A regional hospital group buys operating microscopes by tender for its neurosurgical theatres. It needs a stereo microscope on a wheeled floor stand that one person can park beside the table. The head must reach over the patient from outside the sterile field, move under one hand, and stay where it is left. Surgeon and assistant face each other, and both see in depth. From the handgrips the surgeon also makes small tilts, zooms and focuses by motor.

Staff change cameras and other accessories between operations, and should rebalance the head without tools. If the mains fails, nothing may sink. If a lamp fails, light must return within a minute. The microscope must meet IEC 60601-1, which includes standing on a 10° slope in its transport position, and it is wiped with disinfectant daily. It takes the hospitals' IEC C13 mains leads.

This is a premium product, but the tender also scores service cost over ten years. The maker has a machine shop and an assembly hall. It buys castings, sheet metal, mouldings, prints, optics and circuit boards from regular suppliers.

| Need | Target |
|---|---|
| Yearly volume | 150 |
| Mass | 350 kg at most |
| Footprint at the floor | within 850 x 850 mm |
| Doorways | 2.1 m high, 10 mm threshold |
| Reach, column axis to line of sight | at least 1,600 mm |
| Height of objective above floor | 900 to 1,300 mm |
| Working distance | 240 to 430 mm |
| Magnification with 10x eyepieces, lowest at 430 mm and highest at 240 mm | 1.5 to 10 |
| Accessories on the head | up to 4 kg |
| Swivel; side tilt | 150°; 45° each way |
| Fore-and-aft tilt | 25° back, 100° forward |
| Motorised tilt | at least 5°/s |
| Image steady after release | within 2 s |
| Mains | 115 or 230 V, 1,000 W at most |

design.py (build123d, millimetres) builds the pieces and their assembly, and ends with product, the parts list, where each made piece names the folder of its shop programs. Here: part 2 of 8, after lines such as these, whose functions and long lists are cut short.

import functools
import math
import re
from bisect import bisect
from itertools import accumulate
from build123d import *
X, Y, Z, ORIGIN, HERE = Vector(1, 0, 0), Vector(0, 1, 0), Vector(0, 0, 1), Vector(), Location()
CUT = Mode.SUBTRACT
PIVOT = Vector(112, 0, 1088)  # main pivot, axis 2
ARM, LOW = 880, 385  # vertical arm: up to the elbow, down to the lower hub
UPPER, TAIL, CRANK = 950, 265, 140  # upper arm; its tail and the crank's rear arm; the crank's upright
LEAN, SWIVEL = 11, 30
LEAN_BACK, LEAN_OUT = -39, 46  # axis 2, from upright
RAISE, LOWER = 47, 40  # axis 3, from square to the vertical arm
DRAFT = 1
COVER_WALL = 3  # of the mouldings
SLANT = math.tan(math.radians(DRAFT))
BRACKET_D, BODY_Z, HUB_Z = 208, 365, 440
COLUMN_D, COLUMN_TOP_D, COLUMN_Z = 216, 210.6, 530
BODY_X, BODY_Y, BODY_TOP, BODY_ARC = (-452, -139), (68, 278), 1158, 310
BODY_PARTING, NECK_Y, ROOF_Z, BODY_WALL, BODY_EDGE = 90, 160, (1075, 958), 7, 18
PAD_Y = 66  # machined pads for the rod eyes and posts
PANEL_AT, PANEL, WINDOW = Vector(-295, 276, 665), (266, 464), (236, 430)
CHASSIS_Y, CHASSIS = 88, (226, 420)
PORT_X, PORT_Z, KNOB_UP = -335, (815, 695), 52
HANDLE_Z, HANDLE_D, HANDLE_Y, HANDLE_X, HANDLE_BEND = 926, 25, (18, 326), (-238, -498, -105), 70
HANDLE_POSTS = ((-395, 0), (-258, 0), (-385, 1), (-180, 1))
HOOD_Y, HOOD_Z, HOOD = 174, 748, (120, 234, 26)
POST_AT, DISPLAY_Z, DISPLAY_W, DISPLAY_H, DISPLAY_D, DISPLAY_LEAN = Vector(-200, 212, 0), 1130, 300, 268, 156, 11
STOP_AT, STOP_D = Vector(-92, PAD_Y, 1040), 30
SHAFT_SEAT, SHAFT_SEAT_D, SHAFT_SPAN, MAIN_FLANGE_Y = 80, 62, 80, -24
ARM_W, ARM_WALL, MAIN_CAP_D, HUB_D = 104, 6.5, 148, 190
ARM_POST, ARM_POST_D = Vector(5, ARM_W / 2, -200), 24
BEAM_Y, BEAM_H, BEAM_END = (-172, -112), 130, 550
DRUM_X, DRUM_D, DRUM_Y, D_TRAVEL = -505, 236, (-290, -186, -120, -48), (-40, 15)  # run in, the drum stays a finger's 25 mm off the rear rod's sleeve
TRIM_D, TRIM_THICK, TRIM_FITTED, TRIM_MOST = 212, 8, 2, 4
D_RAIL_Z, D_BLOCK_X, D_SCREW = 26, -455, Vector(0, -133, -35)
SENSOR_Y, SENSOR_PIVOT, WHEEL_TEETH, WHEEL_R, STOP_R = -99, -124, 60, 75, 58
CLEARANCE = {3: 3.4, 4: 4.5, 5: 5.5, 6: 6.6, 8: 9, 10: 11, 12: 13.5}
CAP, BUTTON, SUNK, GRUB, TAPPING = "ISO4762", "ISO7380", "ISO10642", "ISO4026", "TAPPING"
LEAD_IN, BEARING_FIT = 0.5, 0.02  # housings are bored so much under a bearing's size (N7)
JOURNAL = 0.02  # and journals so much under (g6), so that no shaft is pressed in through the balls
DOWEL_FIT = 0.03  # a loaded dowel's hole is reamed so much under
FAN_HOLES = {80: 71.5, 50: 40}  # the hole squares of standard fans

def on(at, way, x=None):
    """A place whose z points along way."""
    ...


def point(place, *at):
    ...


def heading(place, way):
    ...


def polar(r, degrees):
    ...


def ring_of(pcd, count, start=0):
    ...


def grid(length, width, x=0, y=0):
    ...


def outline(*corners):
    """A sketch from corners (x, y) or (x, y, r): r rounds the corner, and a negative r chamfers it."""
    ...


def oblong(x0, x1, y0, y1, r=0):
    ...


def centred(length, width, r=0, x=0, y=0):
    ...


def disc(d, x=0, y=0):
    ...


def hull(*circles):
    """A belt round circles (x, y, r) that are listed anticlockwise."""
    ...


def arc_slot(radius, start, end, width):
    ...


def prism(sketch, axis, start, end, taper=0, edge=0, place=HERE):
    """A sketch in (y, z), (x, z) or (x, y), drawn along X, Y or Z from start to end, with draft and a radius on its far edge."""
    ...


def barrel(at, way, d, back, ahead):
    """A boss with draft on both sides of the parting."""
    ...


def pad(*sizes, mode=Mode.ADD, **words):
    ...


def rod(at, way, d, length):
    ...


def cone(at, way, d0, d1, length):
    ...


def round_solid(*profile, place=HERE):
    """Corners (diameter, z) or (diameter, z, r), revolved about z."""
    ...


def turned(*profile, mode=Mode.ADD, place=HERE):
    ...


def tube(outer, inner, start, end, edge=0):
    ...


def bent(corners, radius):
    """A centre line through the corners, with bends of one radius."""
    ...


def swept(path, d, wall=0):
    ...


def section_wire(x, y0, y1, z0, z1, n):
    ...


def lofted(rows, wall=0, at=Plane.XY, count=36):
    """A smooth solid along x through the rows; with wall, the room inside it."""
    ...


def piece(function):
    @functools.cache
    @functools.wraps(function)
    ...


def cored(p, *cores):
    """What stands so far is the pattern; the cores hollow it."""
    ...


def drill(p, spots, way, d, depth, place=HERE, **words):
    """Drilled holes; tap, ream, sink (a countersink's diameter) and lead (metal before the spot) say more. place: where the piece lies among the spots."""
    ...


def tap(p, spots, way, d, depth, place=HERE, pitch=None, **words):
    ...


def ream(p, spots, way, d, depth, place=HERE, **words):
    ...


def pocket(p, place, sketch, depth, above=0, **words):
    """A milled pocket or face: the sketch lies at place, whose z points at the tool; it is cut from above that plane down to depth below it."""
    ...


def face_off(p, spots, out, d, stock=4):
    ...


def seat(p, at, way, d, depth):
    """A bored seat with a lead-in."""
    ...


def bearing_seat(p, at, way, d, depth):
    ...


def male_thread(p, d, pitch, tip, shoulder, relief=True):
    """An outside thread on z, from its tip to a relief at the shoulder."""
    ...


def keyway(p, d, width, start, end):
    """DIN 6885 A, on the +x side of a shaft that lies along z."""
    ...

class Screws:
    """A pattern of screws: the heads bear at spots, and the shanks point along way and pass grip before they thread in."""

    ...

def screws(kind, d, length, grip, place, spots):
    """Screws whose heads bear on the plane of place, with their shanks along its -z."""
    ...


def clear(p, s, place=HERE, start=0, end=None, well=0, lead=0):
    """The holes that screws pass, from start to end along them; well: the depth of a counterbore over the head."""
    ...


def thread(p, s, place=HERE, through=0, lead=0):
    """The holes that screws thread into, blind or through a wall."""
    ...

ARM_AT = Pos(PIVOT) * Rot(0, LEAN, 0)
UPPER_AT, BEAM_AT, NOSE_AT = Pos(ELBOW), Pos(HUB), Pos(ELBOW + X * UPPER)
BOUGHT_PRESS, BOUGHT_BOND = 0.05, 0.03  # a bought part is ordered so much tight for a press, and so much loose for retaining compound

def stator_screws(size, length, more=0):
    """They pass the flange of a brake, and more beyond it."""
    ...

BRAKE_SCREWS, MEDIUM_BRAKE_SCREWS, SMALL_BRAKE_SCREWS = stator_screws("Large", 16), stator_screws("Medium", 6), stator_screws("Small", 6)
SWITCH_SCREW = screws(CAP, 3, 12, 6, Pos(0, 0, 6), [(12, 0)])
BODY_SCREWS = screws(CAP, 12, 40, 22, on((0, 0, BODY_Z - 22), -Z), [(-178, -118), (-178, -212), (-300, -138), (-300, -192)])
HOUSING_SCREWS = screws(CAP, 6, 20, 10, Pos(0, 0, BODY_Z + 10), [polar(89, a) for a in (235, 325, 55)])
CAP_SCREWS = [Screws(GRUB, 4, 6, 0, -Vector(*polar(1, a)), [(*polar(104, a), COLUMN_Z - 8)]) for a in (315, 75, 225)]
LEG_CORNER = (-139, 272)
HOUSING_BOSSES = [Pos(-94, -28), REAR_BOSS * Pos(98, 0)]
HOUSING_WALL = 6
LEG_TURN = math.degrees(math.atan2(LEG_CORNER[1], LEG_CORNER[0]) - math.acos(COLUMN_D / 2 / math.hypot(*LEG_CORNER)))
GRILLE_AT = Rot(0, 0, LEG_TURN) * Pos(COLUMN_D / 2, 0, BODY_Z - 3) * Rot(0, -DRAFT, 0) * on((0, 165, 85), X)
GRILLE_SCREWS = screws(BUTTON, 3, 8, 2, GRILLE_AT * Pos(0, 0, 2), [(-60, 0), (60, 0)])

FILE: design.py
def leg_plan(inset, reach):
    far = Vector(*LEG_CORNER) + Vector(*polar(reach, LEG_TURN + 90)) - Vector(*polar(20, LEG_TURN))
    return hull((0, 0, COLUMN_D / 2 - inset), (far.X, far.Y, 20 - inset), (-196 - reach * 0.5, 104 + reach * 0.5, 20 - inset))


def housing_boss(place, inset=0):
    return prism(centred(48 - 2 * inset, 44 - 2 * inset, 12 - inset), Z, BODY_Z - 3, BODY_Z + 72 - inset, taper=2, edge=9 - inset, place=place)


@piece
def make_column_housing():
    """The body's lower leg, cast apart from the body"""
    bottom = BODY_Z - 3
    body = outline((BODY_X[1] + 1, BODY_Y[0] - 1, BODY_EDGE), (BODY_X[1] + 1, BODY_PARTING), (BODY_X[1] + 1 - 260 * SLANT, BODY_PARTING + 260), (-300, 350), (-300, BODY_Y[0] - 1))
    with BuildPart() as p:
        pad(leg_plan(0, 30), Z, bottom, COLUMN_Z - 12, taper=DRAFT, edge=16)
        add(cone(Z * bottom, Z, COLUMN_D + 0.6, COLUMN_TOP_D, COLUMN_Z + 3 - bottom))
        add([housing_boss(at) for at in HOUSING_BOSSES])
        pad(body, Z, bottom - 1, COLUMN_Z + 5, mode=CUT)
        room = prism(leg_plan(HOUSING_WALL, 30), Z, bottom, COLUMN_Z - 18, taper=DRAFT, edge=10).cut(*(cone(at - Z * 14, Z, 30, 29, 14) for at in HOUSING_SCREWS.spots))
        # Both bosses are cored to an even wall; the rear one's floor carries a screw lug
        hollows = [housing_boss(at, HOUSING_WALL).split(Plane.XY.offset(BODY_Z + floor)) for at, floor in zip(HOUSING_BOSSES, (4, HOUSING_SCREWS.grip))]
        cored(p, room.fuse(prism(leg_plan(HOUSING_WALL, 30), Z, bottom, bottom - 25, taper=3), cone(Z * (COLUMN_Z - 40), Z, 190, 186, 70), *hollows))
        pocket(p, on(Z * BODY_Z, -Z), oblong(-230, 130, -300, 130, 20), 0, 4)
        face_off(p, [Z * COLUMN_Z], Z, COLUMN_D + 10)
        pocket(p, Pos(0, 0, COLUMN_Z), disc(196), 14)
        clear(p, HOUSING_SCREWS)
        for s in CAP_SCREWS:
            thread(p, s, lead=3)
        drill(p, [point(GRILLE_AT, x, y, 0) for x in (-30, 0, 30) for y in (-13, 13)], -heading(GRILLE_AT, Z), 22, 8)
        thread(p, GRILLE_SCREWS, through=7)
    return p.part


@piece
def make_column_cap():
    with BuildPart() as p:
        turned((186, -13, -0.5), (195.9, -13, -1), (195.9, 0), (COLUMN_TOP_D, 0), (COLUMN_TOP_D, 12, 9), (90, 20, 300), (0, 20), (0, 5), (186, 5))
    return p.part


@piece
def make_grille():
    with BuildPart() as p:
        pad(centred(136, 84, 6) - [centred(3, 44, 1.5, 6 * k) for k in range(-7, 8)], Z, 0, 2)
        clear(p, GRILLE_SCREWS, GRILLE_AT)
    return p.part


# ================================================================ Body: lamps, supplies, panel, handle and display

MAIN_AT = on(PIVOT + Y * MAIN_FLANGE_Y, Y)  # z runs along the main shaft, from its flange
MAIN_BRAKE = MAIN_AT * Pos(0, 0, SHAFT_SEAT + SHAFT_SPAN)
MAIN_LOCK = on(PIVOT + Vector(*polar(79, 305)).rotate(Axis.X, 90) + Y * 96, Vector(*polar(1, 305)).rotate(Axis.X, 90))
COVER_SCREWS = [Screws(SUNK, 3, 10, 3.4, -way, [PIVOT + way * 81.4 + Y * (NECK_Y - 6)]) for way in (X, Z, -Z)]
ANCHOR_AT = on(PIVOT - X * TAIL + Y * PAD_Y, -Y)
LEAN_BUFFER = point(Pos(PIVOT) * Rot(0, LEAN_OUT, 0), ARM_POST.X, BODY_PARTING, ARM_POST.Z) + Z * (ARM_POST_D / 2 + 16)
PANEL_ON = on(PANEL_AT, Y)  # x as the product's, y downward
CHASSIS_ON = on((PANEL_AT.X, CHASSIS_Y, PANEL_AT.Z), Y)
PANEL_SCREWS = screws(BUTTON, 4, 8, 2, PANEL_ON * Pos(0, 0, 2), [(x, y) for x in (-125.5, 125.5) for y in (-150, 170)])
DOOR_AT, DOOR = (63, -90), (104, 256)
DOOR_SCREWS = screws(BUTTON, 4, 8, 4, PANEL_ON * Pos(0, 0, 4), [(DOOR_AT[0], DOOR_AT[1] + y) for y in (-120, 120)])
FRONT_SCREW = Screws(BUTTON, 4, 8, 0, Y, [(-398, BODY_Y[0], 869)])
PULL_X, PULL_Z, PULL_SPAN = (-194, -405), 725, 128
PULL_LINE, PULL_BEND = [(0, -PULL_SPAN / 2, 0), (0, -PULL_SPAN / 2, 34), (0, PULL_SPAN / 2, 34), (0, PULL_SPAN / 2, 0)], 14
PULL_SCREWS = [screws(BUTTON, 4, 12, 2, on((x, PANEL_AT.Y + y, PULL_Z), -Y), [(0, -PULL_SPAN / 2), (0, PULL_SPAN / 2)]) for x, y in zip(PULL_X, (2, 0))]
LUG, SERRATED = 0.8, 0.7  # the thickness of a ring terminal, and of a serrated washer
EARTH_BOSS = on((PANEL_AT.X, CHASSIS_Y + 6, 464), Y)  # protective earth has a screw of its own, inside, on a bare boss of the body
EARTH_SCREW = screws(CAP, 6, 14, 2 * (LUG + SERRATED), EARTH_BOSS * Pos(0, 0, 2 * (LUG + SERRATED)), [(0, 0)])
STUD_AT = PANEL_ON * on((-60, 205, 0), -Z)  # the equipotential stud: its first nut fixes it, and its second takes the lead from outside
EARTH_STUD = screws(BUTTON, 6, 20, LUG + SERRATED + 2, STUD_AT * Pos(0, 0, LUG + SERRATED), [(0, 0)])
EARTH_LUGS = [*(EARTH_BOSS * Pos(0, 0, SERRATED + k * LUG) * Rot(0, 0, 180 * k) for k in (0, 1)), STUD_AT * Pos(0, 0, SERRATED) * Rot(0, 0, 45)]
EARTH_WASHERS = [EARTH_BOSS, EARTH_BOSS * Pos(0, 0, SERRATED + 2 * LUG), STUD_AT, STUD_AT * on(-Z * 2, -Z)]
CHASSIS_SCREWS = screws(CAP, 5, 12, 2.5, CHASSIS_ON * Pos(0, 0, 2.5), grid(208, 402))
LAMPS = [on((PORT_X, CHASSIS_Y + 2.5, z), Y) for z in PORT_Z]
LAMP_BAY, CARTRIDGE, BAY_Z = (38, 150), (62, 130), (84, 172)  # from the port toward the door, and from the chassis
BALLASTS = [on((x, CHASSIS_Y + 2.5, 545), Y) for x in (-344, -246)]
BOARDS = [on((-245, CHASSIS_Y + 10, z), Y) for z in (655, 718, 781, 838)]
BOARD, BOARD_HOLES = (96, 54), (88, 46)
BUS_IN, BUS_OUT, MOTOR_PLUGS = (-27, 20), (-27, -20), [(4, 13), (19, 13), (34, 13)]
LARGE_PLUG, SMALL_PLUG, FAN_PLUG, GRIP_PLUG, LAMP_PLUG = (9, 20), (29, 20), (32, -20), (19, -20), (5, -20)  # on the brake board
SCREEN_PLUG, PEDAL_PLUG, LEVEL_PLUG, SWITCH_PLUG = (-3, 20), (13, 20), (28, 20), (17, -20)  # on the processor board
LAMP_SCREWS, BALLAST_SCREWS = (screws(BUTTON, 4, 8, 5, Pos(0, 0, 2.5), spots) for spots in ([(-45, -28), (0, 45)], [(0, -72), (0, 72)]))
UNITS = [*((at, LAMP_SCREWS) for at in LAMPS), *((at, BALLAST_SCREWS) for at in BALLASTS)]
BOARD_SCREWS = screws(BUTTON, 3, 8, 1.6, Pos(0, 0, 1.6), grid(*BOARD_HOLES))
INLET_AT, SWITCH_AT, PEDAL_AT = (on((x, PANEL_AT.Y + 2, z), Y) for x, z in ((-320, 515), (-320, 622), (-205, 470)))
SUPPLY_AT = on((-345, PAD_Y, 505), -Y)
SUPPLY_SCREWS = screws(CAP, 4, 16, 9, SUPPLY_AT * on((0, 0, -9), -Z), [(-50, 0), (50, 0)])
SUPPLY_BOX = (-450, -212, 412, 598, -36)
BOX_SCREWS = screws(TAPPING, 4.2, 19, 9, on((-331, PAD_Y + 9, 505), Y), grid(168, 167.5))
BOX_FAN = Pos(SUPPLY_BOX[1] - COVER_WALL, PAD_Y, 550) * Rot(0, 0, -DRAFT) * on((0, -52, 0), -X)
BOX_GUARD = BOX_FAN * on((0, 0, -COVER_WALL), -Z)
BOX_FAN_SCREWS = screws(BUTTON, 4, 20, COVER_WALL + 11, BOX_GUARD * Pos(0, 0, 1), grid(FAN_HOLES[50], FAN_HOLES[50])[::3])
HOODS = [Pos(x, BODY_PARTING, HOOD_Z) * Rot(0, 0, side * DRAFT) * on((0, HOOD_Y - BODY_PARTING, 0), X * side) for x, side in ((BODY_X[1], 1), (BODY_X[0], -1))]
HOOD_SCREWS = screws(BUTTON, 4, 35, HOOD[2], Pos(0, 0, HOOD[2]), [(0, -108), (0, 108)])
FAN_SCREWS = screws(BUTTON, 4, 20, 15, Pos(0, 0, 15), grid(FAN_HOLES[80], FAN_HOLES[80])[::3])
HOOD_SHEET, HOOD_FOOT, HOOD_LEG, HOOD_RIM = 1.5, 0.5, 18, 12
HOOK_Y, HOOK_SHEET, HOOK_W, HOOK_BACK, HOOK_OUT, HOOK_HIGH, HOOK_LIP = -70, 2, 20, 10, 22, 26, 20
HOOK_AT = HOODS[1] * Pos(0, HOOK_Y, HOOD[2])
HOOK_SCREW = screws(BUTTON, 4, 8, 3.5, HOOK_AT * Pos(0, 0, 2), [(0, 0)])
HANDLE_PLACES = [on((x, (PAD_Y, BODY_Y[1])[side], HANDLE_Z), (-Y, Y)[side]) for x, side in HANDLE_POSTS]
HANDLE_SCREWS = screws(CAP, 8, 25, 11, on((0, 0, -11), -Z), [(0, 0)])
BACKING_AT, BACKING, BACKING_THICK = Pos(-228, 247, DISPLAY_Z + COVER_WALL), (276, 122), 6  # a plate on the display's floor carries it; sleeves through the floor seat the plate on the post
DISPLAY_SCREWS = screws(BUTTON, 6, 20, COVER_WALL + BACKING_THICK, Pos(POST_AT + Z * (DISPLAY_Z + COVER_WALL + BACKING_THICK)), grid(40, 28, 0, -2))
BACKING_SCREWS = screws(BUTTON, 5, 10, COVER_WALL, BACKING_AT * on(-Z * COVER_WALL, -Z), [(x, y) for x in (-128, -40, 128) for y in (-51, 51)])
DISPLAY_AT = Pos(-228, 314, DISPLAY_Z) * Rot(DRAFT, 0, 0)
FACE_AT = DISPLAY_AT * Rot(DISPLAY_LEAN - DRAFT, 0, 0) * on((0, 3, DISPLAY_H / 2 + 2), Y, -X)  # the display's face: x to its right, y up
FACE_SCREWS = screws(TAPPING, 4.2, 13, 3, FACE_AT, [(side * x, y) for side in (-1, 1) for x, y in ((140.7, -118), (140, 118))])
SCREEN_AT, SCREEN, KEYPAD_AT, KEYPAD_TAIL = (-18, 28), (104, 78), (0, -62), (-70, -80)
BEZEL, BEZEL_Y = (256, 204), -20
PROCESSOR_AT = FACE_AT * Pos(0, -50, -12) * Rot(180, 0, 0)
DISPLAY_KEYS = [FACE_AT * Pos(x, 98, 0) for x in (-92, -28)]
DISPLAY_KNOB = FACE_AT * Pos(68, 98, 0)


def tower(inset):
    """The body's skin, or with inset its room."""
    (x0, x1), top, bottom = (BODY_X[0] + inset, BODY_X[1] - inset), BODY_TOP - inset, BODY_Z - 3 + 1.25 * inset
    back = [(x0, top, BODY_ARC - inset), (x0, bottom, 30 - inset), (x1, bottom, 30 - inset)]
    side = outline(*back, (x1, 958 + inset, 70 + inset), (PIVOT.X, 1020 + inset, 30 - inset), (PIVOT.X, top, 30 - inset))
    edge, far = BODY_EDGE - inset, BODY_Y[1] - inset
    roof = outline((BODY_PARTING - 1, 300), (300, 300), (300, ROOF_Z[1] - 22 - 1.4 * inset), (NECK_Y - 20, ROOF_Z[0] + 20 - 1.4 * inset), (BODY_PARTING - 1, ROOF_Z[0] + 20 - 1.4 * inset))
    rear = (prism(outline(*back, (x1, ROOF_Z[0] + 40), (x1 + 20, top)), Y, BODY_PARTING, far, taper=DRAFT) & prism(roof, X, -500, 0)).solid()
    rear = rear.fillet(edge, [e for e in rear.edges() if e.bounding_box().max.Y > NECK_Y and e.bounding_box().size.Y < 1 or e.bounding_box().min.Z > 900 and e.bounding_box().max.Y > NECK_Y])
    return prism(side, Y, BODY_PARTING, BODY_Y[0] + inset, taper=DRAFT, edge=edge).fuse(prism(side, Y, BODY_PARTING, NECK_Y - inset, taper=DRAFT, edge=edge - 6), rear)


@piece
def make_body():
    hub, inner = PIVOT + Y * BODY_PARTING, BODY_Y[0] + BODY_WALL
    bosses = [ANCHOR_AT.position, STOP_AT]
    pads = [*bosses, *(at.position for at in HANDLE_PLACES[:2]), *(at - Y * 9 for at in BOX_SCREWS.spots), *(at - Y * 9 for at in SUPPLY_SCREWS.spots)]
    with BuildPart() as p:
        add(tower(0))
        add([cone(hub, -Y, 158, 156, BODY_PARTING - 53), cone(hub, Y, 158, 155, NECK_Y + 3 - BODY_PARTING)])
        pad(centred(80, 90, 12, POST_AT.X, DISPLAY_Z - 42), Y, NECK_Y - 20, POST_AT.Y + 30, taper=1.5, edge=8)
        add([cone(at - Y * 2, Y, 30, 36, 12) for at in pads])
        add(cone(LEAN_BUFFER, Z, 26, 30, 34))
        room = tower(BODY_WALL).fuse(barrel(hub, Y, 142, 26, 38))
        room = room.cut(rod(hub - Y * 40, Y, 98, 130), rod(hub + Y * 36, Y, 154, 60), *(prism(oblong(x - 18, x + 18, 70, 236, 12), Z, BODY_Z, BODY_Z + 21) for x in sorted({at.X for at in BODY_SCREWS.spots})),
                        rod(MAIN_LOCK.position, -heading(MAIN_LOCK, Z), 32, 40), *(cone(at, Y, 30, 24, 32) for at in bosses), rod(LEAN_BUFFER, Z, 27, 34),
                        *(cone(Vector(at.X, inner - 1, at.Z), Y, 16, 13, CHASSIS_Y + 1 - inner) for at in CHASSIS_SCREWS.spots), cone(EARTH_BOSS.position, -Y, 16, 22, EARTH_BOSS.position.Y + 1 - inner),
                        *(cone(at.position - heading(at, Z) * 5, -heading(at, Z), 34, 28, 6) for at in HANDLE_PLACES),
                        prism(centred(76, 80, 8, POST_AT.X, DISPLAY_Z - 42), Y, NECK_Y - 8, 260))
        room = room.fuse(prism(centred(67, 88, 8, POST_AT.X, DISPLAY_Z - 51.5), Y, 120, POST_AT.Y + 22, taper=1.5, edge=4))
        cored(p, room.fuse(prism(centred(*WINDOW, 14, PANEL_AT.X, PANEL_AT.Z), Y, 250, 320, taper=1.5), cone((-345, 85, 555), -Y, 44, 40, 50)),
              round_solid((0, -64), (62, -64), (66, 0), (64, 50), (138, 50), (136, 100), (0, 100), place=on(hub, Y)))
        face_off(p, [PIVOT + Y * (MAIN_FLANGE_Y + SHAFT_SEAT)], -Y, 164)
        bearing_seat(p, PIVOT + Y * (MAIN_FLANGE_Y + SHAFT_SEAT), Y, 80, 16)
        face_off(p, pads, -Y, 40)
        face_off(p, [PIVOT + Y * NECK_Y], Y, 166)
        pocket(p, on(PIVOT + Y * NECK_Y, Y), disc(144), NECK_Y - MAIN_BRAKE.position.Y)
        bearing_seat(p, MAIN_BRAKE.position, -Y, 80, 16)
        pocket(p, on(PIVOT + Y * NECK_Y, Y), disc(210) - disc(156), 12, 4)
        pocket(p, PANEL_ON, centred(PANEL[0] + 1, PANEL[1] + 1, 10.5), 0, 3)
        pocket(p, on(Z * BODY_Z, -Z), oblong(-440, -130, -285, -60, 12), 0, 4)
        pocket(p, Pos(POST_AT + Z * DISPLAY_Z), centred(96, 96, 12, 0, 0), 0, 4)
        drill(p, [MAIN_BRAKE.position - X * 64], -Y, 14, 18)
        drill(p, [POST_AT + Vector(0, -24, DISPLAY_Z)], -Z, 14, 16)
        drill(p, [(BODY_X[1], y, z) for y in (140, 170, 200) for z in (410, 440, 470)], -X, 22, 12)  # both fans draw through these, from the grille
        drill(p, [(x, y, BODY_Z) for x in range(-410, -349, 15) for y in range(110, 231, 20)], Z, 10, 8)  # and through these
        tap(p, [ANCHOR_AT.position], Y, 10, 19)
        tap(p, [STOP_AT], Y, 12, 22)
        tap(p, [LEAN_BUFFER], Z, 8, 13)
        thread(p, BODY_SCREWS, through=24)
        thread(p, DISPLAY_SCREWS, through=13)
        thread(p, BRAKE_SCREWS, MAIN_BRAKE.inverse(), through=14)
        thread(p, PANEL_SCREWS, through=6)
        thread(p, CHASSIS_SCREWS)
        thread(p, EARTH_SCREW)
        thread(p, FRONT_SCREW)
        for s in COVER_SCREWS:
            thread(p, s, through=7)
        for hood in HOODS:
            drill(p, [point(hood, x, y, 0) for x, y in ring_of(54, 6)], -heading(hood, Z), 24, 9)
            thread(p, HOOD_SCREWS, hood.inverse(), through=7)
            thread(p, FAN_SCREWS, hood.inverse(), through=7)
        for at in HANDLE_PLACES:
            drill(p, [at.position], -heading(at, Z), 9, 13)
        drill(p, BOX_SCREWS.along(9) + SUPPLY_SCREWS.along(9), Y, 4.5, 11)
        drill(p, [MAIN_LOCK.position], -heading(MAIN_LOCK, Z), 12.2, 51, lead=0.5)
        tap(p, [MAIN_LOCK.position], -heading(MAIN_LOCK, Z), 20, 23, pitch=1.5, lead=0.5)
    return p.part


@piece
def make_brake_cover():
    with BuildPart() as p:
        turned((0, -11.5), (163, -11.5), (158.6, 112, 14), (90, 118, 200), (0, 118))
        ribs = [prism(outline((78.1, -12), (80, -12), (80, 60), (77.5, 60)), Y, -4, 4, place=Rot(0, 0, a)) for a in (0, 90, 180, 270)]  # they centre it, and bear the screws
        cored(p, round_solid((0, -11.5), (157.4, -11.5), (153.1, 109, 11), (90, 114.8, 197), (0, 114.8)).cut(*ribs))
        for s in COVER_SCREWS:
            clear(p, s, on(PIVOT + Y * NECK_Y, Y))
    return p.part


@piece
def make_stop_post():
    with BuildPart() as p:
        turned((0, -18), (12, -18, -1), (12, 0), (STOP_D, 0, -0.5), (STOP_D, 84, -2), (0, 84))
        male_thread(p, 12, 1.75, -18, 0)
        drill(p, [Z * 84], -Z, 8, 6)
    return p.part


def panel_xy(place):
    return tuple(point(PANEL_ON.inverse(), place.position))[:2]


@piece
def make_rear_panel():
    with BuildPart() as p:
        holes = [centred(DOOR[0] - 14, DOOR[1] - 32, 6, *DOOR_AT), centred(30, 62, 2, *panel_xy(INLET_AT)), centred(22.4, 30.4, 0.5, *panel_xy(SWITCH_AT)), disc(18.4, *panel_xy(PEDAL_AT))]
        holes += [disc(d, panel_xy(lamp)[0], panel_xy(lamp)[1] - up) for lamp in LAMPS for d, up in ((38, 0), (9, KNOB_UP))]
        pad(centred(*PANEL, 10) - holes, Z, 0, 2)
        clear(p, PANEL_SCREWS, PANEL_ON)
        clear(p, PULL_SCREWS[1], PANEL_ON)
        clear(p, EARTH_STUD, PANEL_ON, start=LUG + SERRATED)
        drill(p, DOOR_SCREWS.along(2), -Y, 5.4, 2.5, PANEL_ON)
    return p.part


@piece
def make_lamp_door():
    """Both lamp cartridges pull out behind it."""
    with BuildPart() as p:
        pad(centred(*DOOR, 4, *DOOR_AT), Z, 2, 4)
        clear(p, DOOR_SCREWS, PANEL_ON, end=2)
        clear(p, PULL_SCREWS[0], PANEL_ON)
    return p.part


@piece
def make_pull_handle():
    with BuildPart() as p:
        add(swept(bent(PULL_LINE, PULL_BEND), 8))
        tap(p, [(0, y, 0) for y in (-PULL_SPAN / 2, PULL_SPAN / 2)], Z, 4, 12)
    return p.part


@piece
def make_chassis():
    with BuildPart() as p:
        pad(centred(*CHASSIS, 6) - [centred(24, 30, 8, -92, 32), centred(26, 44, 8, 0, CHASSIS[1] / 2)], Z, 0, 2.5)
        clear(p, CHASSIS_SCREWS, CHASSIS_ON)
        drill(p, [point(unit, at) for unit, s in UNITS for at in s.along(2.5)], -Y, 5.4, 3, CHASSIS_ON)
        drill(p, [point(board, x, y, -7.5) for board in BOARDS for x, y in grid(*BOARD_HOLES)], -Y, 4.2, 3, CHASSIS_ON)
    return p.part

@piece
def make_lamp_module():
    """A bay for the lamp cartridge, whose own fan draws air through the fins; a cold mirror, dimmer and light port; a switch that the shut door presses."""
    front, middle = PANEL_AT.Y - CHASSIS_Y - 2.5, sum(BAY_Z) / 2
    with BuildPart() as p:
        pad(centred(76, 76, 3), Z, 0, 120)
        add([prism(centred(12, 80, 0, x), Z, z, z + 4) for x in (-34, 34) for z in range(20, 110, 9)], mode=CUT)
        pad(oblong(-30, 30, -KNOB_UP - 12, 30, 6), Z, 120, front - 3)
        turned((0, front - 3), (37, front - 3), (37, front + 8), (22, front + 16), (22, front + 26), (9, front + 26), (9, front), (0, front))
        add(rod((0, -KNOB_UP, front - 3), Z, 6, 22))
        pad(oblong(LAMP_BAY[0] - 12, LAMP_BAY[1], -36, 36, 3), Z, *BAY_Z)
        pad(oblong(CARTRIDGE[0] - 0.2, CARTRIDGE[1] + 0.2, -32.2, 32.2), Z, BAY_Z[0] + 8, BAY_Z[1], mode=CUT)
        pad(oblong(LAMP_BAY[0] + 4, CARTRIDGE[0], middle - 28, middle + 28), Y, -40, 40, mode=CUT)
        for vent in (disc(58, 0, middle) - [disc(24, 0, middle), centred(60, 4, 0, 0, middle), centred(4, 60, 0, 0, middle)]).faces():
            pad(vent, X, CARTRIDGE[1], LAMP_BAY[1], mode=CUT)
        add(rod((CARTRIDGE[1] + 10, -10, BAY_Z[1]), Z, 5, front + 2 - BAY_Z[1]))
        pad(outline((-51, -38, 3), (0, -38), (0, 30), (10, 30), (10, 51, 3), (-10, 51, 3), (-10, 30), (-51, 30, 3)), Z, 0, 2.5)
        clear(p, LAMP_SCREWS, end=2.5)
    return p.part


@piece
def make_lamp_cartridge():
    """The ceramic xenon lamp in its finned holder; it plugs into the module."""
    middle = sum(BAY_Z) / 2
    with BuildPart() as p:
        pad(oblong(*CARTRIDGE, -32, 32), Z, BAY_Z[0] + 8, BAY_Z[1])
        for gap in (Sketch() + [centred(4, 56, 0, y, middle) for y in range(-27, 28, 6)] - disc(36, 0, middle)).faces():
            pad(gap, X, *CARTRIDGE, mode=CUT)
        pad(centred(40, 6, 2, sum(CARTRIDGE) / 2), Z, BAY_Z[1], BAY_Z[1] + 12)
    return p.part


@piece
def make_control_knob():
    with BuildPart() as p:
        turned((5.99, 0), (24, 0), (24, 4), (20, 5), (19, 24, 2), (0, 24), (0, 15), (5.99, 15))
    return p.part


@piece
def make_ballast():
    with BuildPart() as p:
        pad(centred(92, 130, 2), Z, 0, 70)
        add([prism(centred(4, 110, 0, x), Z, 60, 70) for x in range(-36, 37, 9)], mode=CUT)
        pad(centred(20, 156, 3), Z, 0, 2.5)
        clear(p, BALLAST_SCREWS, end=2.5)
    return p.part


@piece
def make_power_supply():
    with BuildPart() as p:
        pad(centred(140, 56, 2), Z, 0, 86)
        add([prism(centred(4, 40, 0, x), Z, 80, 86) for x in range(-54, 55, 9)], mode=CUT)
        thread(p, SUPPLY_SCREWS, SUPPLY_AT)
    return p.part


@piece
def make_board():
    with BuildPart() as p:
        pad(centred(*BOARD, 2) - [disc(3.2, x, y) for x, y in grid(*BOARD_HOLES)], Z, 0, 1.6)
    return p.part


@piece
def make_mains_inlet():
    """IEC 60320 C14 with selector and two 5 x 20 fuses; it snaps into the panel."""
    with BuildPart() as p:
        pad(centred(36, 68, 3), Z, 0, 4)
        pad(centred(29.6, 61.6, 2), Z, 0, -40)
        pad(centred(30.8, 20), Z, -2.05, -5)
        pad(outline((-12, 8), (12, 8), (12, 25, -4), (-12, 25, -4)), Z, 4, -13, mode=CUT)
        pad(centred(24, 30, 1, 0, -14), Z, 4, 3, mode=CUT)
        add([prism(centred(2, 4, 0, x, y), Z, -13, 0) for x, y in ((-7, 15), (0, 19), (7, 15))])
    return p.part


@piece
def make_mains_switch():
    with BuildPart() as p:
        pad(centred(26, 34, 2), Z, 0, 2.5)
        pad(centred(22, 30, 1), Z, 0, -24)
        pad(centred(23.2, 12), Z, -2.05, -5)
        pad(outline((-12, 2.5), (12, 2.5), (12, 4), (0, 5), (-12, 9)), X, -9, 9)
    return p.part


@piece
def make_pedal_socket():
    with BuildPart() as p:
        turned((0, -20), (18, -20), (18, -5), (19.2, -5), (19.2, -2.05), (18, -2.05), (18, 0), (26, 0), (26, 4, -1), (14, 4), (14, -8), (0, -8))
    return p.part


@piece
def make_supply_box():
    x0, x1, z0, z1, front = SUPPLY_BOX
    with BuildPart() as p:
        pad(oblong(x0, x1, z0, z1, 14), Y, PAD_Y, front, DRAFT, 12)
        cored(p, prism(oblong(x0 + COVER_WALL, x1 - COVER_WALL, z0 + COVER_WALL, z1 - COVER_WALL, 11), Y, PAD_Y, front + COVER_WALL, DRAFT, 9))
        pad(disc(44), Z, -4, 0.5, place=BOX_FAN, mode=CUT)
        clear(p, BOX_FAN_SCREWS, start=1, end=COVER_WALL + 1)
    return p.part


@piece
def make_cover_block():
    """Glued into a moulding, for a screw"""
    with BuildPart() as p:
        pad(centred(12, 12), Z, 0, 14)
        drill(p, [ORIGIN], Z, 3.3, 15)
    return p.part


@piece
def make_hood():
    (wide, high, deep), sheet = HOOD, HOOD_SHEET
    with BuildPart() as p:
        half = [(wide / 2, deep, 2 * sheet), (wide / 2, HOOD_FOOT), (wide / 2 - sheet, HOOD_FOOT), (wide / 2 - sheet, deep - sheet, sheet)]
        pad(outline(*half, *((-x, *rest) for x, *rest in half[::-1])), Y, -high / 2, high / 2)
        pad(oblong(HOOD_LEG - high / 2, high / 2 - HOOD_LEG, -10, deep - HOOD_RIM, 6), X, -wide, wide, mode=CUT)
        add([rod((x, y, deep), -Z, CLEARANCE[4], sheet) for x, y, _ in [*HOOD_SCREWS.spots, (0, HOOK_Y, 0)]], mode=CUT)
    return p.part


@piece
def make_cable_hook():
    t, tip = HOOK_SHEET, HOOK_OUT - HOOK_LIP
    with BuildPart() as p:
        pad(outline((-HOOK_BACK, 0), (HOOK_OUT, 0, 2 * t), (HOOK_OUT, HOOK_HIGH, 2 * t), (tip, HOOK_HIGH), (tip, HOOK_HIGH - t), (HOOK_OUT - t, HOOK_HIGH - t, t), (HOOK_OUT - t, t, t), (-HOOK_BACK, t)),
            X, -HOOK_W / 2, HOOK_W / 2)
        add(rod(ORIGIN, Z, CLEARANCE[4], t), mode=CUT)
    return p.part


HANDLE_LINE = [(HANDLE_X[0], HANDLE_Y[0], HANDLE_Z), (HANDLE_X[1], HANDLE_Y[0], HANDLE_Z), (HANDLE_X[1], HANDLE_Y[1], HANDLE_Z), (HANDLE_X[2], HANDLE_Y[1], HANDLE_Z)]


@piece
def make_push_handle():
    with BuildPart() as p:
        add(swept(bent(HANDLE_LINE, HANDLE_BEND), HANDLE_D, 2.5))
        for at in HANDLE_PLACES:
            drill(p, [point(at, 0, 0, PAD_Y - HANDLE_Y[0] - HANDLE_D / 2)], heading(at, Z), 12.1, 8)
    return p.part


@piece
def make_handle_post():
    reach = PAD_Y - HANDLE_Y[0] - HANDLE_D / 2
    with BuildPart() as p:
        turned((0, 0), (28, 0, -0.5), (28, 5, -1), (22, 5), (22, reach, -2), (12, reach), (12, reach + 6, -0.5), (0, reach + 6))
        thread(p, HANDLE_SCREWS)
    return p.part


@piece
def make_handle_plug():
    with BuildPart() as p:
        turned((0, -10), (19.9, -10, -0.5), (19.9, 0), (HANDLE_D, 0), (HANDLE_D, 7, 5), (0, 7))
    return p.part


@piece
def make_handle_end():
    with BuildPart() as p:
        pad(outline((-15, -15, 4), (15, -15, 4), (15, 26, 14), (-15, 26, 14)), Z, 0, 12)
    return p.part


def display_shell(inset):
    """From its lower front edge; y runs against the draw of the mould, so that the foot lies level when it is turned by the draft."""
    high, deep, lean = DISPLAY_H - inset, DISPLAY_D - inset, math.tan(math.radians(DISPLAY_LEAN - DRAFT))
    side = outline((12 - deep, inset + (deep - 12) * SLANT, 14 - inset), (20, inset - 20 * SLANT, 12), (20, high + 80 * SLANT, 12), (-72 + inset * 0.3, high - 104 * SLANT, 12 - inset), (-88 + inset * 0.3, high - 14, 10 + inset), (-deep, high - 26, 30 - inset))
    half = DISPLAY_W / 2 - inset
    plan = outline((-half - 30 * SLANT, 30), (170 * SLANT - half, -170), (half - 170 * SLANT, -170), (half + 30 * SLANT, 30))
    left = (prism(side, X, -200, 0) & prism(plan, Z, -10, 300)).solid()
    left = left.fillet(7 - inset, left.faces().sort_by(Axis.X)[0].edges())
    return left.fuse(left.mirror(Plane.YZ)).split(Plane(on(ORIGIN, Vector(0, 1, lean))), Keep.BOTTOM)


@piece
def make_display_housing():
    with BuildPart() as p:
        add(display_shell(0))
        cored(p, display_shell(COVER_WALL))
        for k, long in enumerate((62, 70, 72, 72, 70)):
            add([prism(centred(long, 5, 2.4, 2 * k - 100, 222 - 16 * k), X, side * (DISPLAY_W / 2 - 7), side * DISPLAY_W / 2) for side in (-1, 1)], mode=CUT)
        drill(p, DISPLAY_SCREWS.along(DISPLAY_SCREWS.grip), Z, 12.2, COVER_WALL + 0.5, DISPLAY_AT)
        clear(p, BACKING_SCREWS, DISPLAY_AT)
        drill(p, [POST_AT + Vector(0, -24, DISPLAY_Z)], Z, 14, 4, DISPLAY_AT)
    return p.part


@piece
def make_backing_plate():
    cables = point(BACKING_AT.inverse(), POST_AT - Y * 24)
    with BuildPart() as p:
        pad(centred(*BACKING, 6) - [centred(16, 22, 7, cables.X, cables.Y), centred(64, 56, 12, -84)], Z, 0, BACKING_THICK)
        clear(p, DISPLAY_SCREWS, BACKING_AT, end=BACKING_THICK)
        thread(p, BACKING_SCREWS, BACKING_AT)
    return p.part


@piece
def make_display_panel():
    with BuildPart() as p:
        windows = [centred(*SCREEN, 1, *SCREEN_AT), *(centred(20, 20, 1, *tuple(point(FACE_AT.inverse(), at.position))[:2]) for at in DISPLAY_KEYS), disc(6.5, 68, 98), centred(16, 4, 1.9, *KEYPAD_TAIL)]
        pad(centred(DISPLAY_W - 2, DISPLAY_H + 4, 7) - windows, Z, -3, 0)
        clear(p, FACE_SCREWS, FACE_AT)
        drill(p, [point(PROCESSOR_AT, x, y, -12) for x, y in grid(*BOARD_HOLES)], -heading(FACE_AT, Z), 4.2, 3.5, FACE_AT)
    return p.part


@piece
def make_display_bezel():
    """It frames screen and keypad."""
    with BuildPart() as p:
        pad(centred(*BEZEL, 8, 0, BEZEL_Y) - centred(*(size - 16 for size in BEZEL), 3, 0, BEZEL_Y), Z, 0, 3)
    return p.part


@piece
def make_screen():
    with BuildPart() as p:
        pad(centred(SCREEN[0] - 0.6, SCREEN[1] - 0.6, 1), Z, -3, -0.5)
        pad(centred(SCREEN[0] + 16, SCREEN[1] + 12, 2), Z, -3, -12)
    return p.part


@piece
def make_display_key():
    with BuildPart() as p:
        pad(centred(24, 24, 2), Z, 0, 4)
        pad(centred(18, 18, 2), Z, 4, 8)
        pad(centred(19.6, 19.6, 1), Z, 0, -24)
        pad(centred(20.8, 8), Z, -3.05, -6)
    return p.part


@piece
def make_potentiometer(d, deep, wall, shaft):
    with BuildPart() as p:
        turned((0, -wall - deep), (d, -wall - deep), (d, -wall), (6, -wall), (6, shaft), (0, shaft))
    return p.part


# ================================================================ Vertical arm (axis 2), lower hub (axis 3) and imbalance sensor
# In the arm's frame: z from the main pivot to the elbow.

ARM_ROWS = [(-466, -22, 28, -40, 40, 4), (-435, -50, 76, -48, 48, 5), (-395, -59, 100, -50, 50, 6), (-345, -61, 107, -50, 50, 6), (-290, -61, 107, -50, 50, 6), (-180, -61, 107, -50, 50, 6),
            (-85, -61, 107, -50, 50, 6), (-40, -68, 101, -50, 50, 5.5), (5, -82, 86, -50, 50, 5), (62, -116, 48, -48, 48, 3.6), (112, -134, -6, -47, 47, 2.8), (174, -145, -42, -46, 46, 2.3),
            (247, -147, -53, -46, 46, 2.2), (430, -146, -54, -45, 45, 2.2), (610, -145, -55, -44, 44, 2.2), (700, -141, -51, -43, 43, 2.2), (769, -123, -32, -41, 41, 2.2),
            (820, -92, 2, -38, 38, 2.2), (860, -56, 30, -35, 35, 2.2), (892, -24, 26, -26, 26, 2.2)]
ARM_PLANE = Plane(ORIGIN, x_dir=Z, z_dir=Y)
MAIN_IN_ARM = on(Y * MAIN_FLANGE_Y, Y)
FLANGE_SCREWS = screws(CAP, 8, 25, 10, on((0, 0, -10), -Z), ring_of(84, 6, 30))
MAIN_CAP, LOW_CAP = on((0, -ARM_W / 2 - 2, 0), -Y), on((0, ARM_W / 2 - 4, -LOW), Y)
MAIN_CAP_SCREWS = screws(SUNK, 3, 12, 5, Pos(0, 0, 5), ring_of(136, 3, 82))
LOW_CAP_SCREWS = screws(SUNK, 3, 12, 4, Pos(0, 0, 4), ring_of(160, 3, 90))
LOW_IN_ARM = on((0, BEAM_Y[0], -LOW), Y)  # z runs along the lower shaft, from its flange
LOW_BRAKE = LOW_IN_ARM * Pos(0, 0, SHAFT_SEAT + SHAFT_SPAN)
HOUSING_Z = (2 + BEAM_Y[1] - BEAM_Y[0], -ARM_W / 2 - BEAM_Y[0])  # the hub housing's near end and its shoulder on the arm, on that z
LOW_BRAKE_SCREWS = stator_screws("Large", 60, 40)
LOW_LOCK = on(Vector(*polar(88, 65)).rotate(Axis.X, 90) + Vector(0, -69, -LOW), Vector(*polar(1, 65)).rotate(Axis.X, 90))
STOP_IN_ARM = point((Pos(PIVOT) * Rot(0, LEAN_BACK, 0)).inverse(), STOP_AT)
BACK_BUFFER = on((STOP_IN_ARM.X + STOP_D / 2 + 22, 0, STOP_IN_ARM.Z), -X)
ARM_GLAND, ARM_BUSH = on((-104, 0, ARM - 46), Z), on((-20, -50, 110 - LOW), -Y)
SLEEVE_Z, SLEEVE_SIDES = (-262, -105), (-1, 1)
SLEEVE_SCREWS = [screws(BUTTON, 3, 8, 2.4, on((109.2, side * 9, 0), X), [(0, -240), (0, -125)]) for side in SLEEVE_SIDES]
ARM_SCREWS = [Screws(BUTTON, 5, 8, 0, Y, [at]) for at in ((-34, -47.8, -283), (5, -49.4, -270), (28, -49.4, -270), (68, -48.6, -284))]
ELBOW_Y = (-40, ARM_W / 2)
SENSOR_IN_ARM = on((0, SENSOR_Y, -LOW), -Y)  # x as the arm's, y along the arm, z toward the viewer
SENSOR_BOX = (-170, -84, 48, -18, 9)  # x from and to, half height, z of the floor and of the rim
SENSOR_SCREWS = screws(CAP, 6, 70, 60, SENSOR_IN_ARM * on((-144, 0, -27), -X), [(-28, 0), (28, 0)])
SENSOR_LID_SCREWS = screws(SUNK, 3, 10, 2, Pos(0, 0, SENSOR_BOX[4] + 2), [(-164, -41), (-164, 41), (-92, -41), (-92, 41)])
SENSOR_ROCK, LATCH_STROKE, LEVER_TAIL, LEVER_NOSE = 4.5, 6, -156, -78  # the lever rocks half a tooth each way, so that the latch always finds a gap
LATCH_BUSH_L, TOOTH_DEPTH, TOOTH_ROOT_R = 16, 5.5, 0.5
SENSOR_SPRING_X, SENSOR_STOP_X = -107, -153
SENSOR_SWITCHES = [Pos(-140, side * 10, SENSOR_BOX[3]) * Rot(0, 0, 90 * side) for side in (-1, 1)]
SENSOR_STOP_Y = round((8 + 3 + (SENSOR_PIVOT - SENSOR_STOP_X) * math.sin(math.radians(SENSOR_ROCK))) / math.cos(math.radians(SENSOR_ROCK)), 2)
LOW_IN_BEAM, WHEEL_IN_BEAM = on(Y * BEAM_Y[0], Y, -X), on(Y * SENSOR_Y, Y, -X)
WHEEL_SCREWS = screws(SUNK, 6, 25, 16, Pos(0, 0, 3), ring_of(80, 6))
SENSOR_BUSHES = [on((-130, side * SENSOR_BOX[2], 0), Y * side) for side in (-1, 1)]


@piece
def make_vertical_arm():
    half, low, top = ARM_W / 2, -Z * LOW, Z * ARM
    with BuildPart() as p:
        add(lofted(ARM_ROWS, at=ARM_PLANE, count=44))
        add([barrel(ORIGIN, Y, 154, half + 5, half + 3), barrel(low, Y, HUB_D, half + 5, half + 3), barrel(top, Y, 76, 3 - ELBOW_Y[0], ELBOW_Y[1] + 3)])
        add([cone(BACK_BUFFER.position, X, 28, 36, 34), cone(ARM_GLAND.position, -Z, 32, 36, 52), cone(ARM_POST + Y * 2, -Y, 28, 32, 8)])
        rows = [(-325, *ARM_ROWS[3][1:]), *ARM_ROWS[4:-1]]
        room = lofted(rows, ARM_WALL, ARM_PLANE, 40).cut(rod(-Y * 60, Y, 124, 56), rod(Y * 34, Y, 90, 30), rod(low - Y * 60, Y, HUB_D - 8, 50), rod(top - Y * 60, Y, 74, 46), rod(top + Y * 14, Y, 74, 50),
                                                         rod(ARM_POST, -Y, 30, 30), rod(BACK_BUFFER.position, X, 24, 32))
        spool = lambda at, *profile: round_solid(*profile, place=on(at, Y))
        cored(p, room.fuse(spool(ORIGIN, (0, -85), (94, -85), (98, MAIN_FLANGE_Y - 3), (54, MAIN_FLANGE_Y - 3), (54, 55), (50, 85), (0, 85)),
                           spool(low, (0, -85), (98, -85), (102, -55), (102, -9), (140, -9), (144, 0), (140, 85), (0, 85)), spool(top, (0, -70), (46, -70), (50, 0), (46, 95), (0, 95))))
        face_off(p, [MAIN_CAP.position], -Y, 160)
        pocket(p, MAIN_CAP, disc(106), half + 2 + MAIN_FLANGE_Y)
        seat(p, Y * MAIN_FLANGE_Y, Y, SHAFT_SEAT_D, half - MAIN_FLANGE_Y + 0.5)
        face_off(p, [low - Y * half], -Y, HUB_D + 6, 6)
        seat(p, low - Y * half, Y, 110, 44)
        face_off(p, [top + Y * ELBOW_Y[0]], -Y, 92)
        bearing_seat(p, top + Y * ELBOW_Y[0], Y, 62, 14)
        face_off(p, [Y * half], Y, 160)
        face_off(p, [low + Y * half], Y, HUB_D + 6)
        pocket(p, on(low + Y * half, Y), disc(170.6), 4)
        pocket(p, LOW_CAP, disc(148), LOW_CAP.position.Y - LOW_BRAKE.position.Y)
        face_off(p, [top + Y * ELBOW_Y[1]], Y, 92)
        bearing_seat(p, top + Y * ELBOW_Y[1], -Y, 62, 14)
        face_off(p, [ARM_POST], Y, 36)
        thread(p, FLANGE_SCREWS, MAIN_IN_ARM.inverse())
        thread(p, MAIN_CAP_SCREWS, MAIN_CAP.inverse())
        thread(p, LOW_CAP_SCREWS, LOW_CAP.inverse())
        clear(p, LOW_BRAKE_SCREWS, LOW_BRAKE.inverse(), start=6)
        tap(p, [ARM_POST], -Y, 12, 20)
        tap(p, [BACK_BUFFER.position], X, 8, 13)
        drill(p, [ARM_GLAND.position], -Z, 16, 66)
        tap(p, [ARM_GLAND.position], -Z, 20, 12, pitch=1.5)
        drill(p, [ARM_BUSH.position], Y, 10, 10, lead=1)
        for s in SLEEVE_SCREWS:
            thread(p, s, through=7, lead=0.5)
        for s in ARM_SCREWS:
            face_off(p, s.spots, -Y, 11, 2)
            thread(p, s)
    return p.part


@piece
def make_arm_sleeve(side):
    """Half of the cover round the arm's lower part."""
    _, x0, x1, y0, y1, n = ARM_ROWS[5]
    wire = lambda more: ARM_PLANE * section_wire(SLEEVE_Z[0], x0 - more, x1 + more, y0 - more, y1 + more, n)
    with BuildPart() as p:
        add(Solid.extrude(Face(wire(2.4), [wire(0.1)]), Z * (SLEEVE_Z[1] - SLEEVE_Z[0])))
        pad(oblong(-100, 150, side * 0.2, -side * 80), Z, -300, 0, mode=CUT)
        if side > 0:
            add(rod(ARM_POST + Y * 4, -Y, 34, 12), mode=CUT)
        clear(p, SLEEVE_SCREWS[side > 0], lead=0.5)
    return p.part


@piece
def make_front_arm_sleeve():
    return make_arm_sleeve(-1)


@piece
def make_rear_arm_sleeve():
    return make_arm_sleeve(1)


@piece
def make_arm_post():
    with BuildPart() as p:
        turned((0, -16), (12, -16, -1), (12, 0), (ARM_POST_D, 0, -0.5), (ARM_POST_D, 72, -2), (0, 72))
        male_thread(p, 12, 1.75, -16, 0)
        drill(p, [Z * 72], -Z, 8, 6)
    return p.part


@piece
def make_pivot_shaft():
    end = SHAFT_SEAT + SHAFT_SPAN
    with BuildPart() as p:
        turned((0, -10), (100, -10, -1), (100, 0, -0.5), (SHAFT_SEAT_D - 0.02, 0), (SHAFT_SEAT_D - 0.02, SHAFT_SEAT - 2, -1), (58, SHAFT_SEAT - 2), (58, SHAFT_SEAT), (50 - JOURNAL, SHAFT_SEAT),
               (50 - JOURNAL, end + 14, -1), (35, end + 14), (35, end + 58, -1), (0, end + 58))
        male_thread(p, 50, 1.5, end + 14, end - 2)
        drill(p, [Z * (end + 58)], -Z, 20, end + 58 - 32)
        keyway(p, 35, 10, end + 31, end + 56)
        pocket(p, on((SHAFT_SEAT_D / 2, 0, 40), X, Z), centred(34, 18, 9), SHAFT_SEAT_D / 2 + 2, 1)
        clear(p, FLANGE_SCREWS)
        for place, lock in ((ARM_AT * MAIN_IN_ARM, MAIN_LOCK), (BEAM_AT * LOW_IN_BEAM, ARM_AT * LOW_LOCK)):
            drill(p, [point(lock, 0, 0, 25 - (lock.position - point(place, 0, 0, point(place.inverse(), lock.position).Z)).length)], -heading(lock, Z), 12.5, 8, place)
    return p.part


@piece
def make_main_cap():
    with BuildPart() as p:
        turned((0, 0), (MAIN_CAP_D, 0, -0.5), (MAIN_CAP_D, 5, 2), (128, 5), (60, 7, 200), (0, 7))
        clear(p, MAIN_CAP_SCREWS)
    return p.part


@piece
def make_lower_cap():
    with BuildPart() as p:
        pad(disc(170), Z, 0, 4)
        clear(p, LOW_CAP_SCREWS)
    return p.part


@piece
def make_hub_housing():
    (near, far), first, last, bore = HOUSING_Z, SHAFT_SEAT, SHAFT_SEAT + SHAFT_SPAN, 80 - BEARING_FIT
    with BuildPart() as p:
        turned((158, near, -0.5), (HUB_D - 4, near, -1), (HUB_D - 4, far, -1), (109.88, far), (109.88, last - 0.2, -1), (bore, last - 0.2, -0.5), (bore, last - 16), (72, last - 16), (72, first + 16), (bore, first + 16), (bore, first, -0.5), (158, first))
        pocket(p, LOW_IN_ARM.inverse() * on((SENSOR_BOX[1], -82, -LOW), -X), centred(70, 110, 10), 0, 11)
        face_off(p, [point(LOW_IN_ARM.inverse(), LOW_LOCK.position)], heading(LOW_IN_ARM.inverse() * LOW_LOCK, Z), 36, 6)
        thread(p, LOW_BRAKE_SCREWS, Pos(0, 0, -last))
        thread(p, SENSOR_SCREWS, LOW_IN_ARM)
        pocket(p, LOW_IN_ARM.inverse() * on((SENSOR_BOX[1], SENSOR_Y - 10, -LOW), -X), centred(40, 28, 4.5), 8)
        drill(p, [LOW_LOCK.position], -heading(LOW_LOCK, Z), 12.2, 54, LOW_IN_ARM)
        tap(p, [LOW_LOCK.position], -heading(LOW_LOCK, Z), 20, 23, LOW_IN_ARM, pitch=1.5)
        ream(p, [(STOP_R, 0, first)], Z, 12 + BOUGHT_BOND, 23)
    return p.part


@piece
def make_sensor_box():
    x0, x1, half, floor, rim = SENSOR_BOX
    with BuildPart() as p:
        pad(outline((x0, -half, 10), (x1, -half), (x1, half), (x0, half, 10)), Z, -36, rim)
        pad(outline((x0 + 8, -34, 5), (x1 - 14, -34, 5), (x1 - 14, -14, 5), (x1 + 9, -14), (x1 + 9, 14), (x1 - 14, 14, 5), (x1 - 14, 34, 5), (x0 + 8, 34, 5)), Z, floor, rim, mode=CUT)
        clear(p, SENSOR_SCREWS, SENSOR_IN_ARM, well=26)
        thread(p, SENSOR_LID_SCREWS)
        tap(p, [(SENSOR_PIVOT, 0, floor)], -Z, 6, 13)
        ream(p, [(SENSOR_STOP_X, side * SENSOR_STOP_Y, floor) for side in (-1, 1)], -Z, 6 - DOWEL_FIT, 12.5)
        for at in SENSOR_SWITCHES:
            thread(p, SWITCH_SCREW, at.inverse())
        for at in SENSOR_BUSHES:
            drill(p, [at.position], -heading(at, Z), 10, 15)
    return p.part


@piece
def make_sensor_lid():
    x0, x1, half, _, rim = SENSOR_BOX
    with BuildPart() as p:
        pad(outline((x0, -half, 10), (x1, -half), (x1, half), (x0, half, 10)), Z, rim, rim + 2)
        clear(p, SENSOR_LID_SCREWS)
    return p.part


@piece
def make_sensor_lever():
    floor = SENSOR_BOX[3]
    with BuildPart() as p:
        pad(oblong(LEVER_TAIL, LEVER_NOSE - 18, -8, 8, 2), Z, floor + 0.1, floor + 9.9)
        pad(oblong(-116, LEVER_NOSE, -8, 8, 2), Z, floor + 9.9, 8)
        ream(p, [(SENSOR_PIVOT, 0, floor + 9.9)], -Z, 8.03, 12)
        ream(p, [(LEVER_NOSE, 0, 0)], -X, 12, 39.5)
        for side in (-1, 1):
            drill(p, [(SENSOR_SPRING_X, side * 8, -12)], -Y * side, 6.5, 2)
    return p.part


@piece
def make_solenoid():
    face = -LATCH_BUSH_L - 1
    with BuildPart() as p:
        turned((0, face - 20), (12 + BOUGHT_PRESS, face - 20), (12 + BOUGHT_PRESS, face), (6.05, face), (6.05, face - 12), (0, face - 12))
    return p.part


@piece
def make_latch():
    """Its bolt runs in a hardened bush in the lever's nose, which takes the side load off the solenoid."""
    face, tip = -LATCH_BUSH_L - 1, -LEVER_NOSE - WHEEL_R - 0.6
    with BuildPart() as p:
        turned((0, face - 12), (6, face - 12), (6, face + 0.1), (8, face + 0.1), (8, tip - LATCH_STROKE), (4, tip - LATCH_STROKE), (4, tip - 1.9), (0.2, tip), (0, tip))
    return p.part


@piece
def make_centring_spring():
    with BuildPart() as p:
        tube(6, 4.2, 0, 28)
    return p.part


@piece
def make_toothed_wheel():
    """Hardened. Pointed teeth lead the latch in; below the points the flanks are parallel, so that it isn't cammed out."""
    gap = [(WHEEL_R - 1.5, -2.3), (WHEEL_R - TOOTH_DEPTH, -2.3, TOOTH_ROOT_R), (WHEEL_R - TOOTH_DEPTH, 2.3, TOOTH_ROOT_R), (WHEEL_R - 1.5, 2.3), polar(WHEEL_R, 180 / WHEEL_TEETH)]
    teeth = [(*tuple(Vector(x, y).rotate(Axis.Z, k * 360 / WHEEL_TEETH + LEAN))[:2], *r) for k in range(WHEEL_TEETH) for x, y, *r in gap]
    slack = math.degrees(0.5 / STOP_R)
    with BuildPart() as p:
        pad(outline(*teeth) - [disc(SHAFT_SEAT_D + 0.6), arc_slot(STOP_R, 180 - LOWER + slack, 180 + RAISE - slack, 13)], Z, -3, 3)
        clear(p, WHEEL_SCREWS, end=6)
    return p.part


@piece
def make_wheel_spacer():
    with BuildPart() as p:
        pad(disc(98) - disc(SHAFT_SEAT_D + 0.6), Z, -13, -3)
        clear(p, WHEEL_SCREWS, start=6)
    return p.part


# ================================================================ Counterweight beam and D slide, in the beam's frame

BEAM_PIN = on((-TAIL, BEAM_Y[0], 0), -Y)
D_RAIL_AT, D_RAIL_L = on((-442, BEAM_Y[1], D_RAIL_Z), Y), 210
D_BLOCK_AT = on((D_BLOCK_X, BEAM_Y[1], D_RAIL_Z), Y)
D_FLOOR, D_MOTOR_X, D_THRUST_X, D_NUT_X, D_SCREW_END = D_SCREW.Y - 21, -215, -272, -455, -515
D_MOUNTS = [Pos(x, D_SCREW.Y, D_SCREW.Z) for x in (D_MOTOR_X + 12, D_THRUST_X)]
D_MOUNT_SCREWS = screws(SUNK, 5, 25, 18, on((0, BEAM_Y[0] - D_SCREW.Y, 0), -Y), [(0, -14), (0, 14)])
D_MOUNT_GRUB = Screws(GRUB, 5, 6, 0, -Y, [(0, 20, 0)])
LEAD_SCREW_AT, D_MOTOR_AT = on(D_SCREW + X * D_THRUST_X, X), on(D_SCREW + X * D_MOTOR_X, -X)
COUPLING_SCREWS = [Screws(GRUB, 5, 6, 0, -X, [(12, 0, 18)]), Screws(GRUB, 5, 6, 0, -X, [(9, 0, 40)])]
D_CARRIAGE_Y = BEAM_Y[1] + 40
D_BLOCK_SCREWS = screws(CAP, 6, 20, 13, D_BLOCK_AT * Pos(0, 0, 53), grid(50, 35))
D_DOG_SCREWS = screws(CAP, 6, 25, 12, on((D_NUT_X, D_CARRIAGE_Y + 12, D_SCREW.Z), Y), [(-9, 0), (9, 0)])
WEIGHT_D, WEIGHT_Y = DRUM_D - 8, (-242 - TRIM_FITTED * TRIM_THICK, -242, -176, D_CARRIAGE_Y, D_CARRIAGE_Y + 12)
WEIGHT_SPOTS = [polar(96, a) for a in (65, 115, 245, 295)]
SEGMENTS = [Pos(DRUM_X, 0, 0) * Rot(0, turn, 0) * Pos(-DRUM_X, 0, 0) for turn in (0, 180)]
INNER_SCREWS = screws(CAP, 10, 30, 12, on((DRUM_X, WEIGHT_Y[4], 0), Y), [(x, -y) for x, y in WEIGHT_SPOTS])
OUTER_SCREWS = screws(CAP, 10, 70, 54, on((DRUM_X, WEIGHT_Y[2] - 54, 0), -Y), WEIGHT_SPOTS)
OUTER_AT, TRIM_AT = (on((DRUM_X, y, 0), -Y) for y in (WEIGHT_Y[2], WEIGHT_Y[1]))
INNER_AT, INNER_THICK = on((DRUM_X, D_CARRIAGE_Y, 0), Y), 21

TRIM_SCREWS = screws(CAP, 8, TRIM_MOST * TRIM_THICK + 13, TRIM_FITTED * TRIM_THICK, TRIM_AT * Pos(0, 0, TRIM_FITTED * TRIM_THICK), [(-50, 0), (50, 0)])
DRUM_RIMS = [on((DRUM_X, y, 0), way) for y, way in ((DRUM_Y[1], -Y), (DRUM_Y[1] + 0.6, Y), (DRUM_Y[2], Y))]
drum_d = lambda depth: DRUM_D - depth * SLANT * 1.2
SEGMENT_D = WEIGHT_D - 0.6
BACK_L, BACK_EDGE = 74, 10  # the drum's back part
BUMPER_Z, BUMPER_IN, BUMPER_THICK, BUMPER_ARC = 48, 196, 6, (10, 100)  # from that part's rim, its inner diameter, and down from the beam
DRUM_SCREWS = [Screws(BUTTON, 4, 12, 5, Z, [point(rim, 0, 0, 30) - Z * (d / 2 + 5)]) for rim, d in zip(DRUM_RIMS, (WEIGHT_D, SEGMENT_D, SEGMENT_D))]  # each clamps a sleeve, on which its cover hangs
BEAM_COVER_SCREWS = screws(CAP, 4, 12, COVER_WALL, on((0, BEAM_Y[0] - COVER_WALL, 0), -Y), [(-83, 46), (-84, -52)])
COVER_BUSH = on((-92, BEAM_Y[0] - 10, -79), -Z)
DRIVE_COVER = oblong(-366, -180, D_SCREW.Z - 29, D_SCREW.Z + 36, 4)
DRIVE_COVER_SCREWS = screws(BUTTON, 4, 8, 2, on(Y * (BEAM_Y[1] + 2), Y), [(x, -D_SCREW.Z - 29) for x in (-350, -196)])
D_SWITCHES = [on((D_NUT_X + end + 16 * side, D_FLOOR, D_SCREW.Z - 14), Y, X * side) for end, side in zip(D_TRAVEL, (-1, 1))]
D_OVERRUN, D_STOP_D, D_STOP_L = 0.6, 8, 20  # past a limit switch's point, the dog meets a pin before it meets the switch
D_STOPS = [on((D_NUT_X + end + (15 + D_OVERRUN + D_STOP_D / 2) * side, D_FLOOR, D_SCREW.Z + 12), Y) for end, side in zip(D_TRAVEL, (-1, 1))]
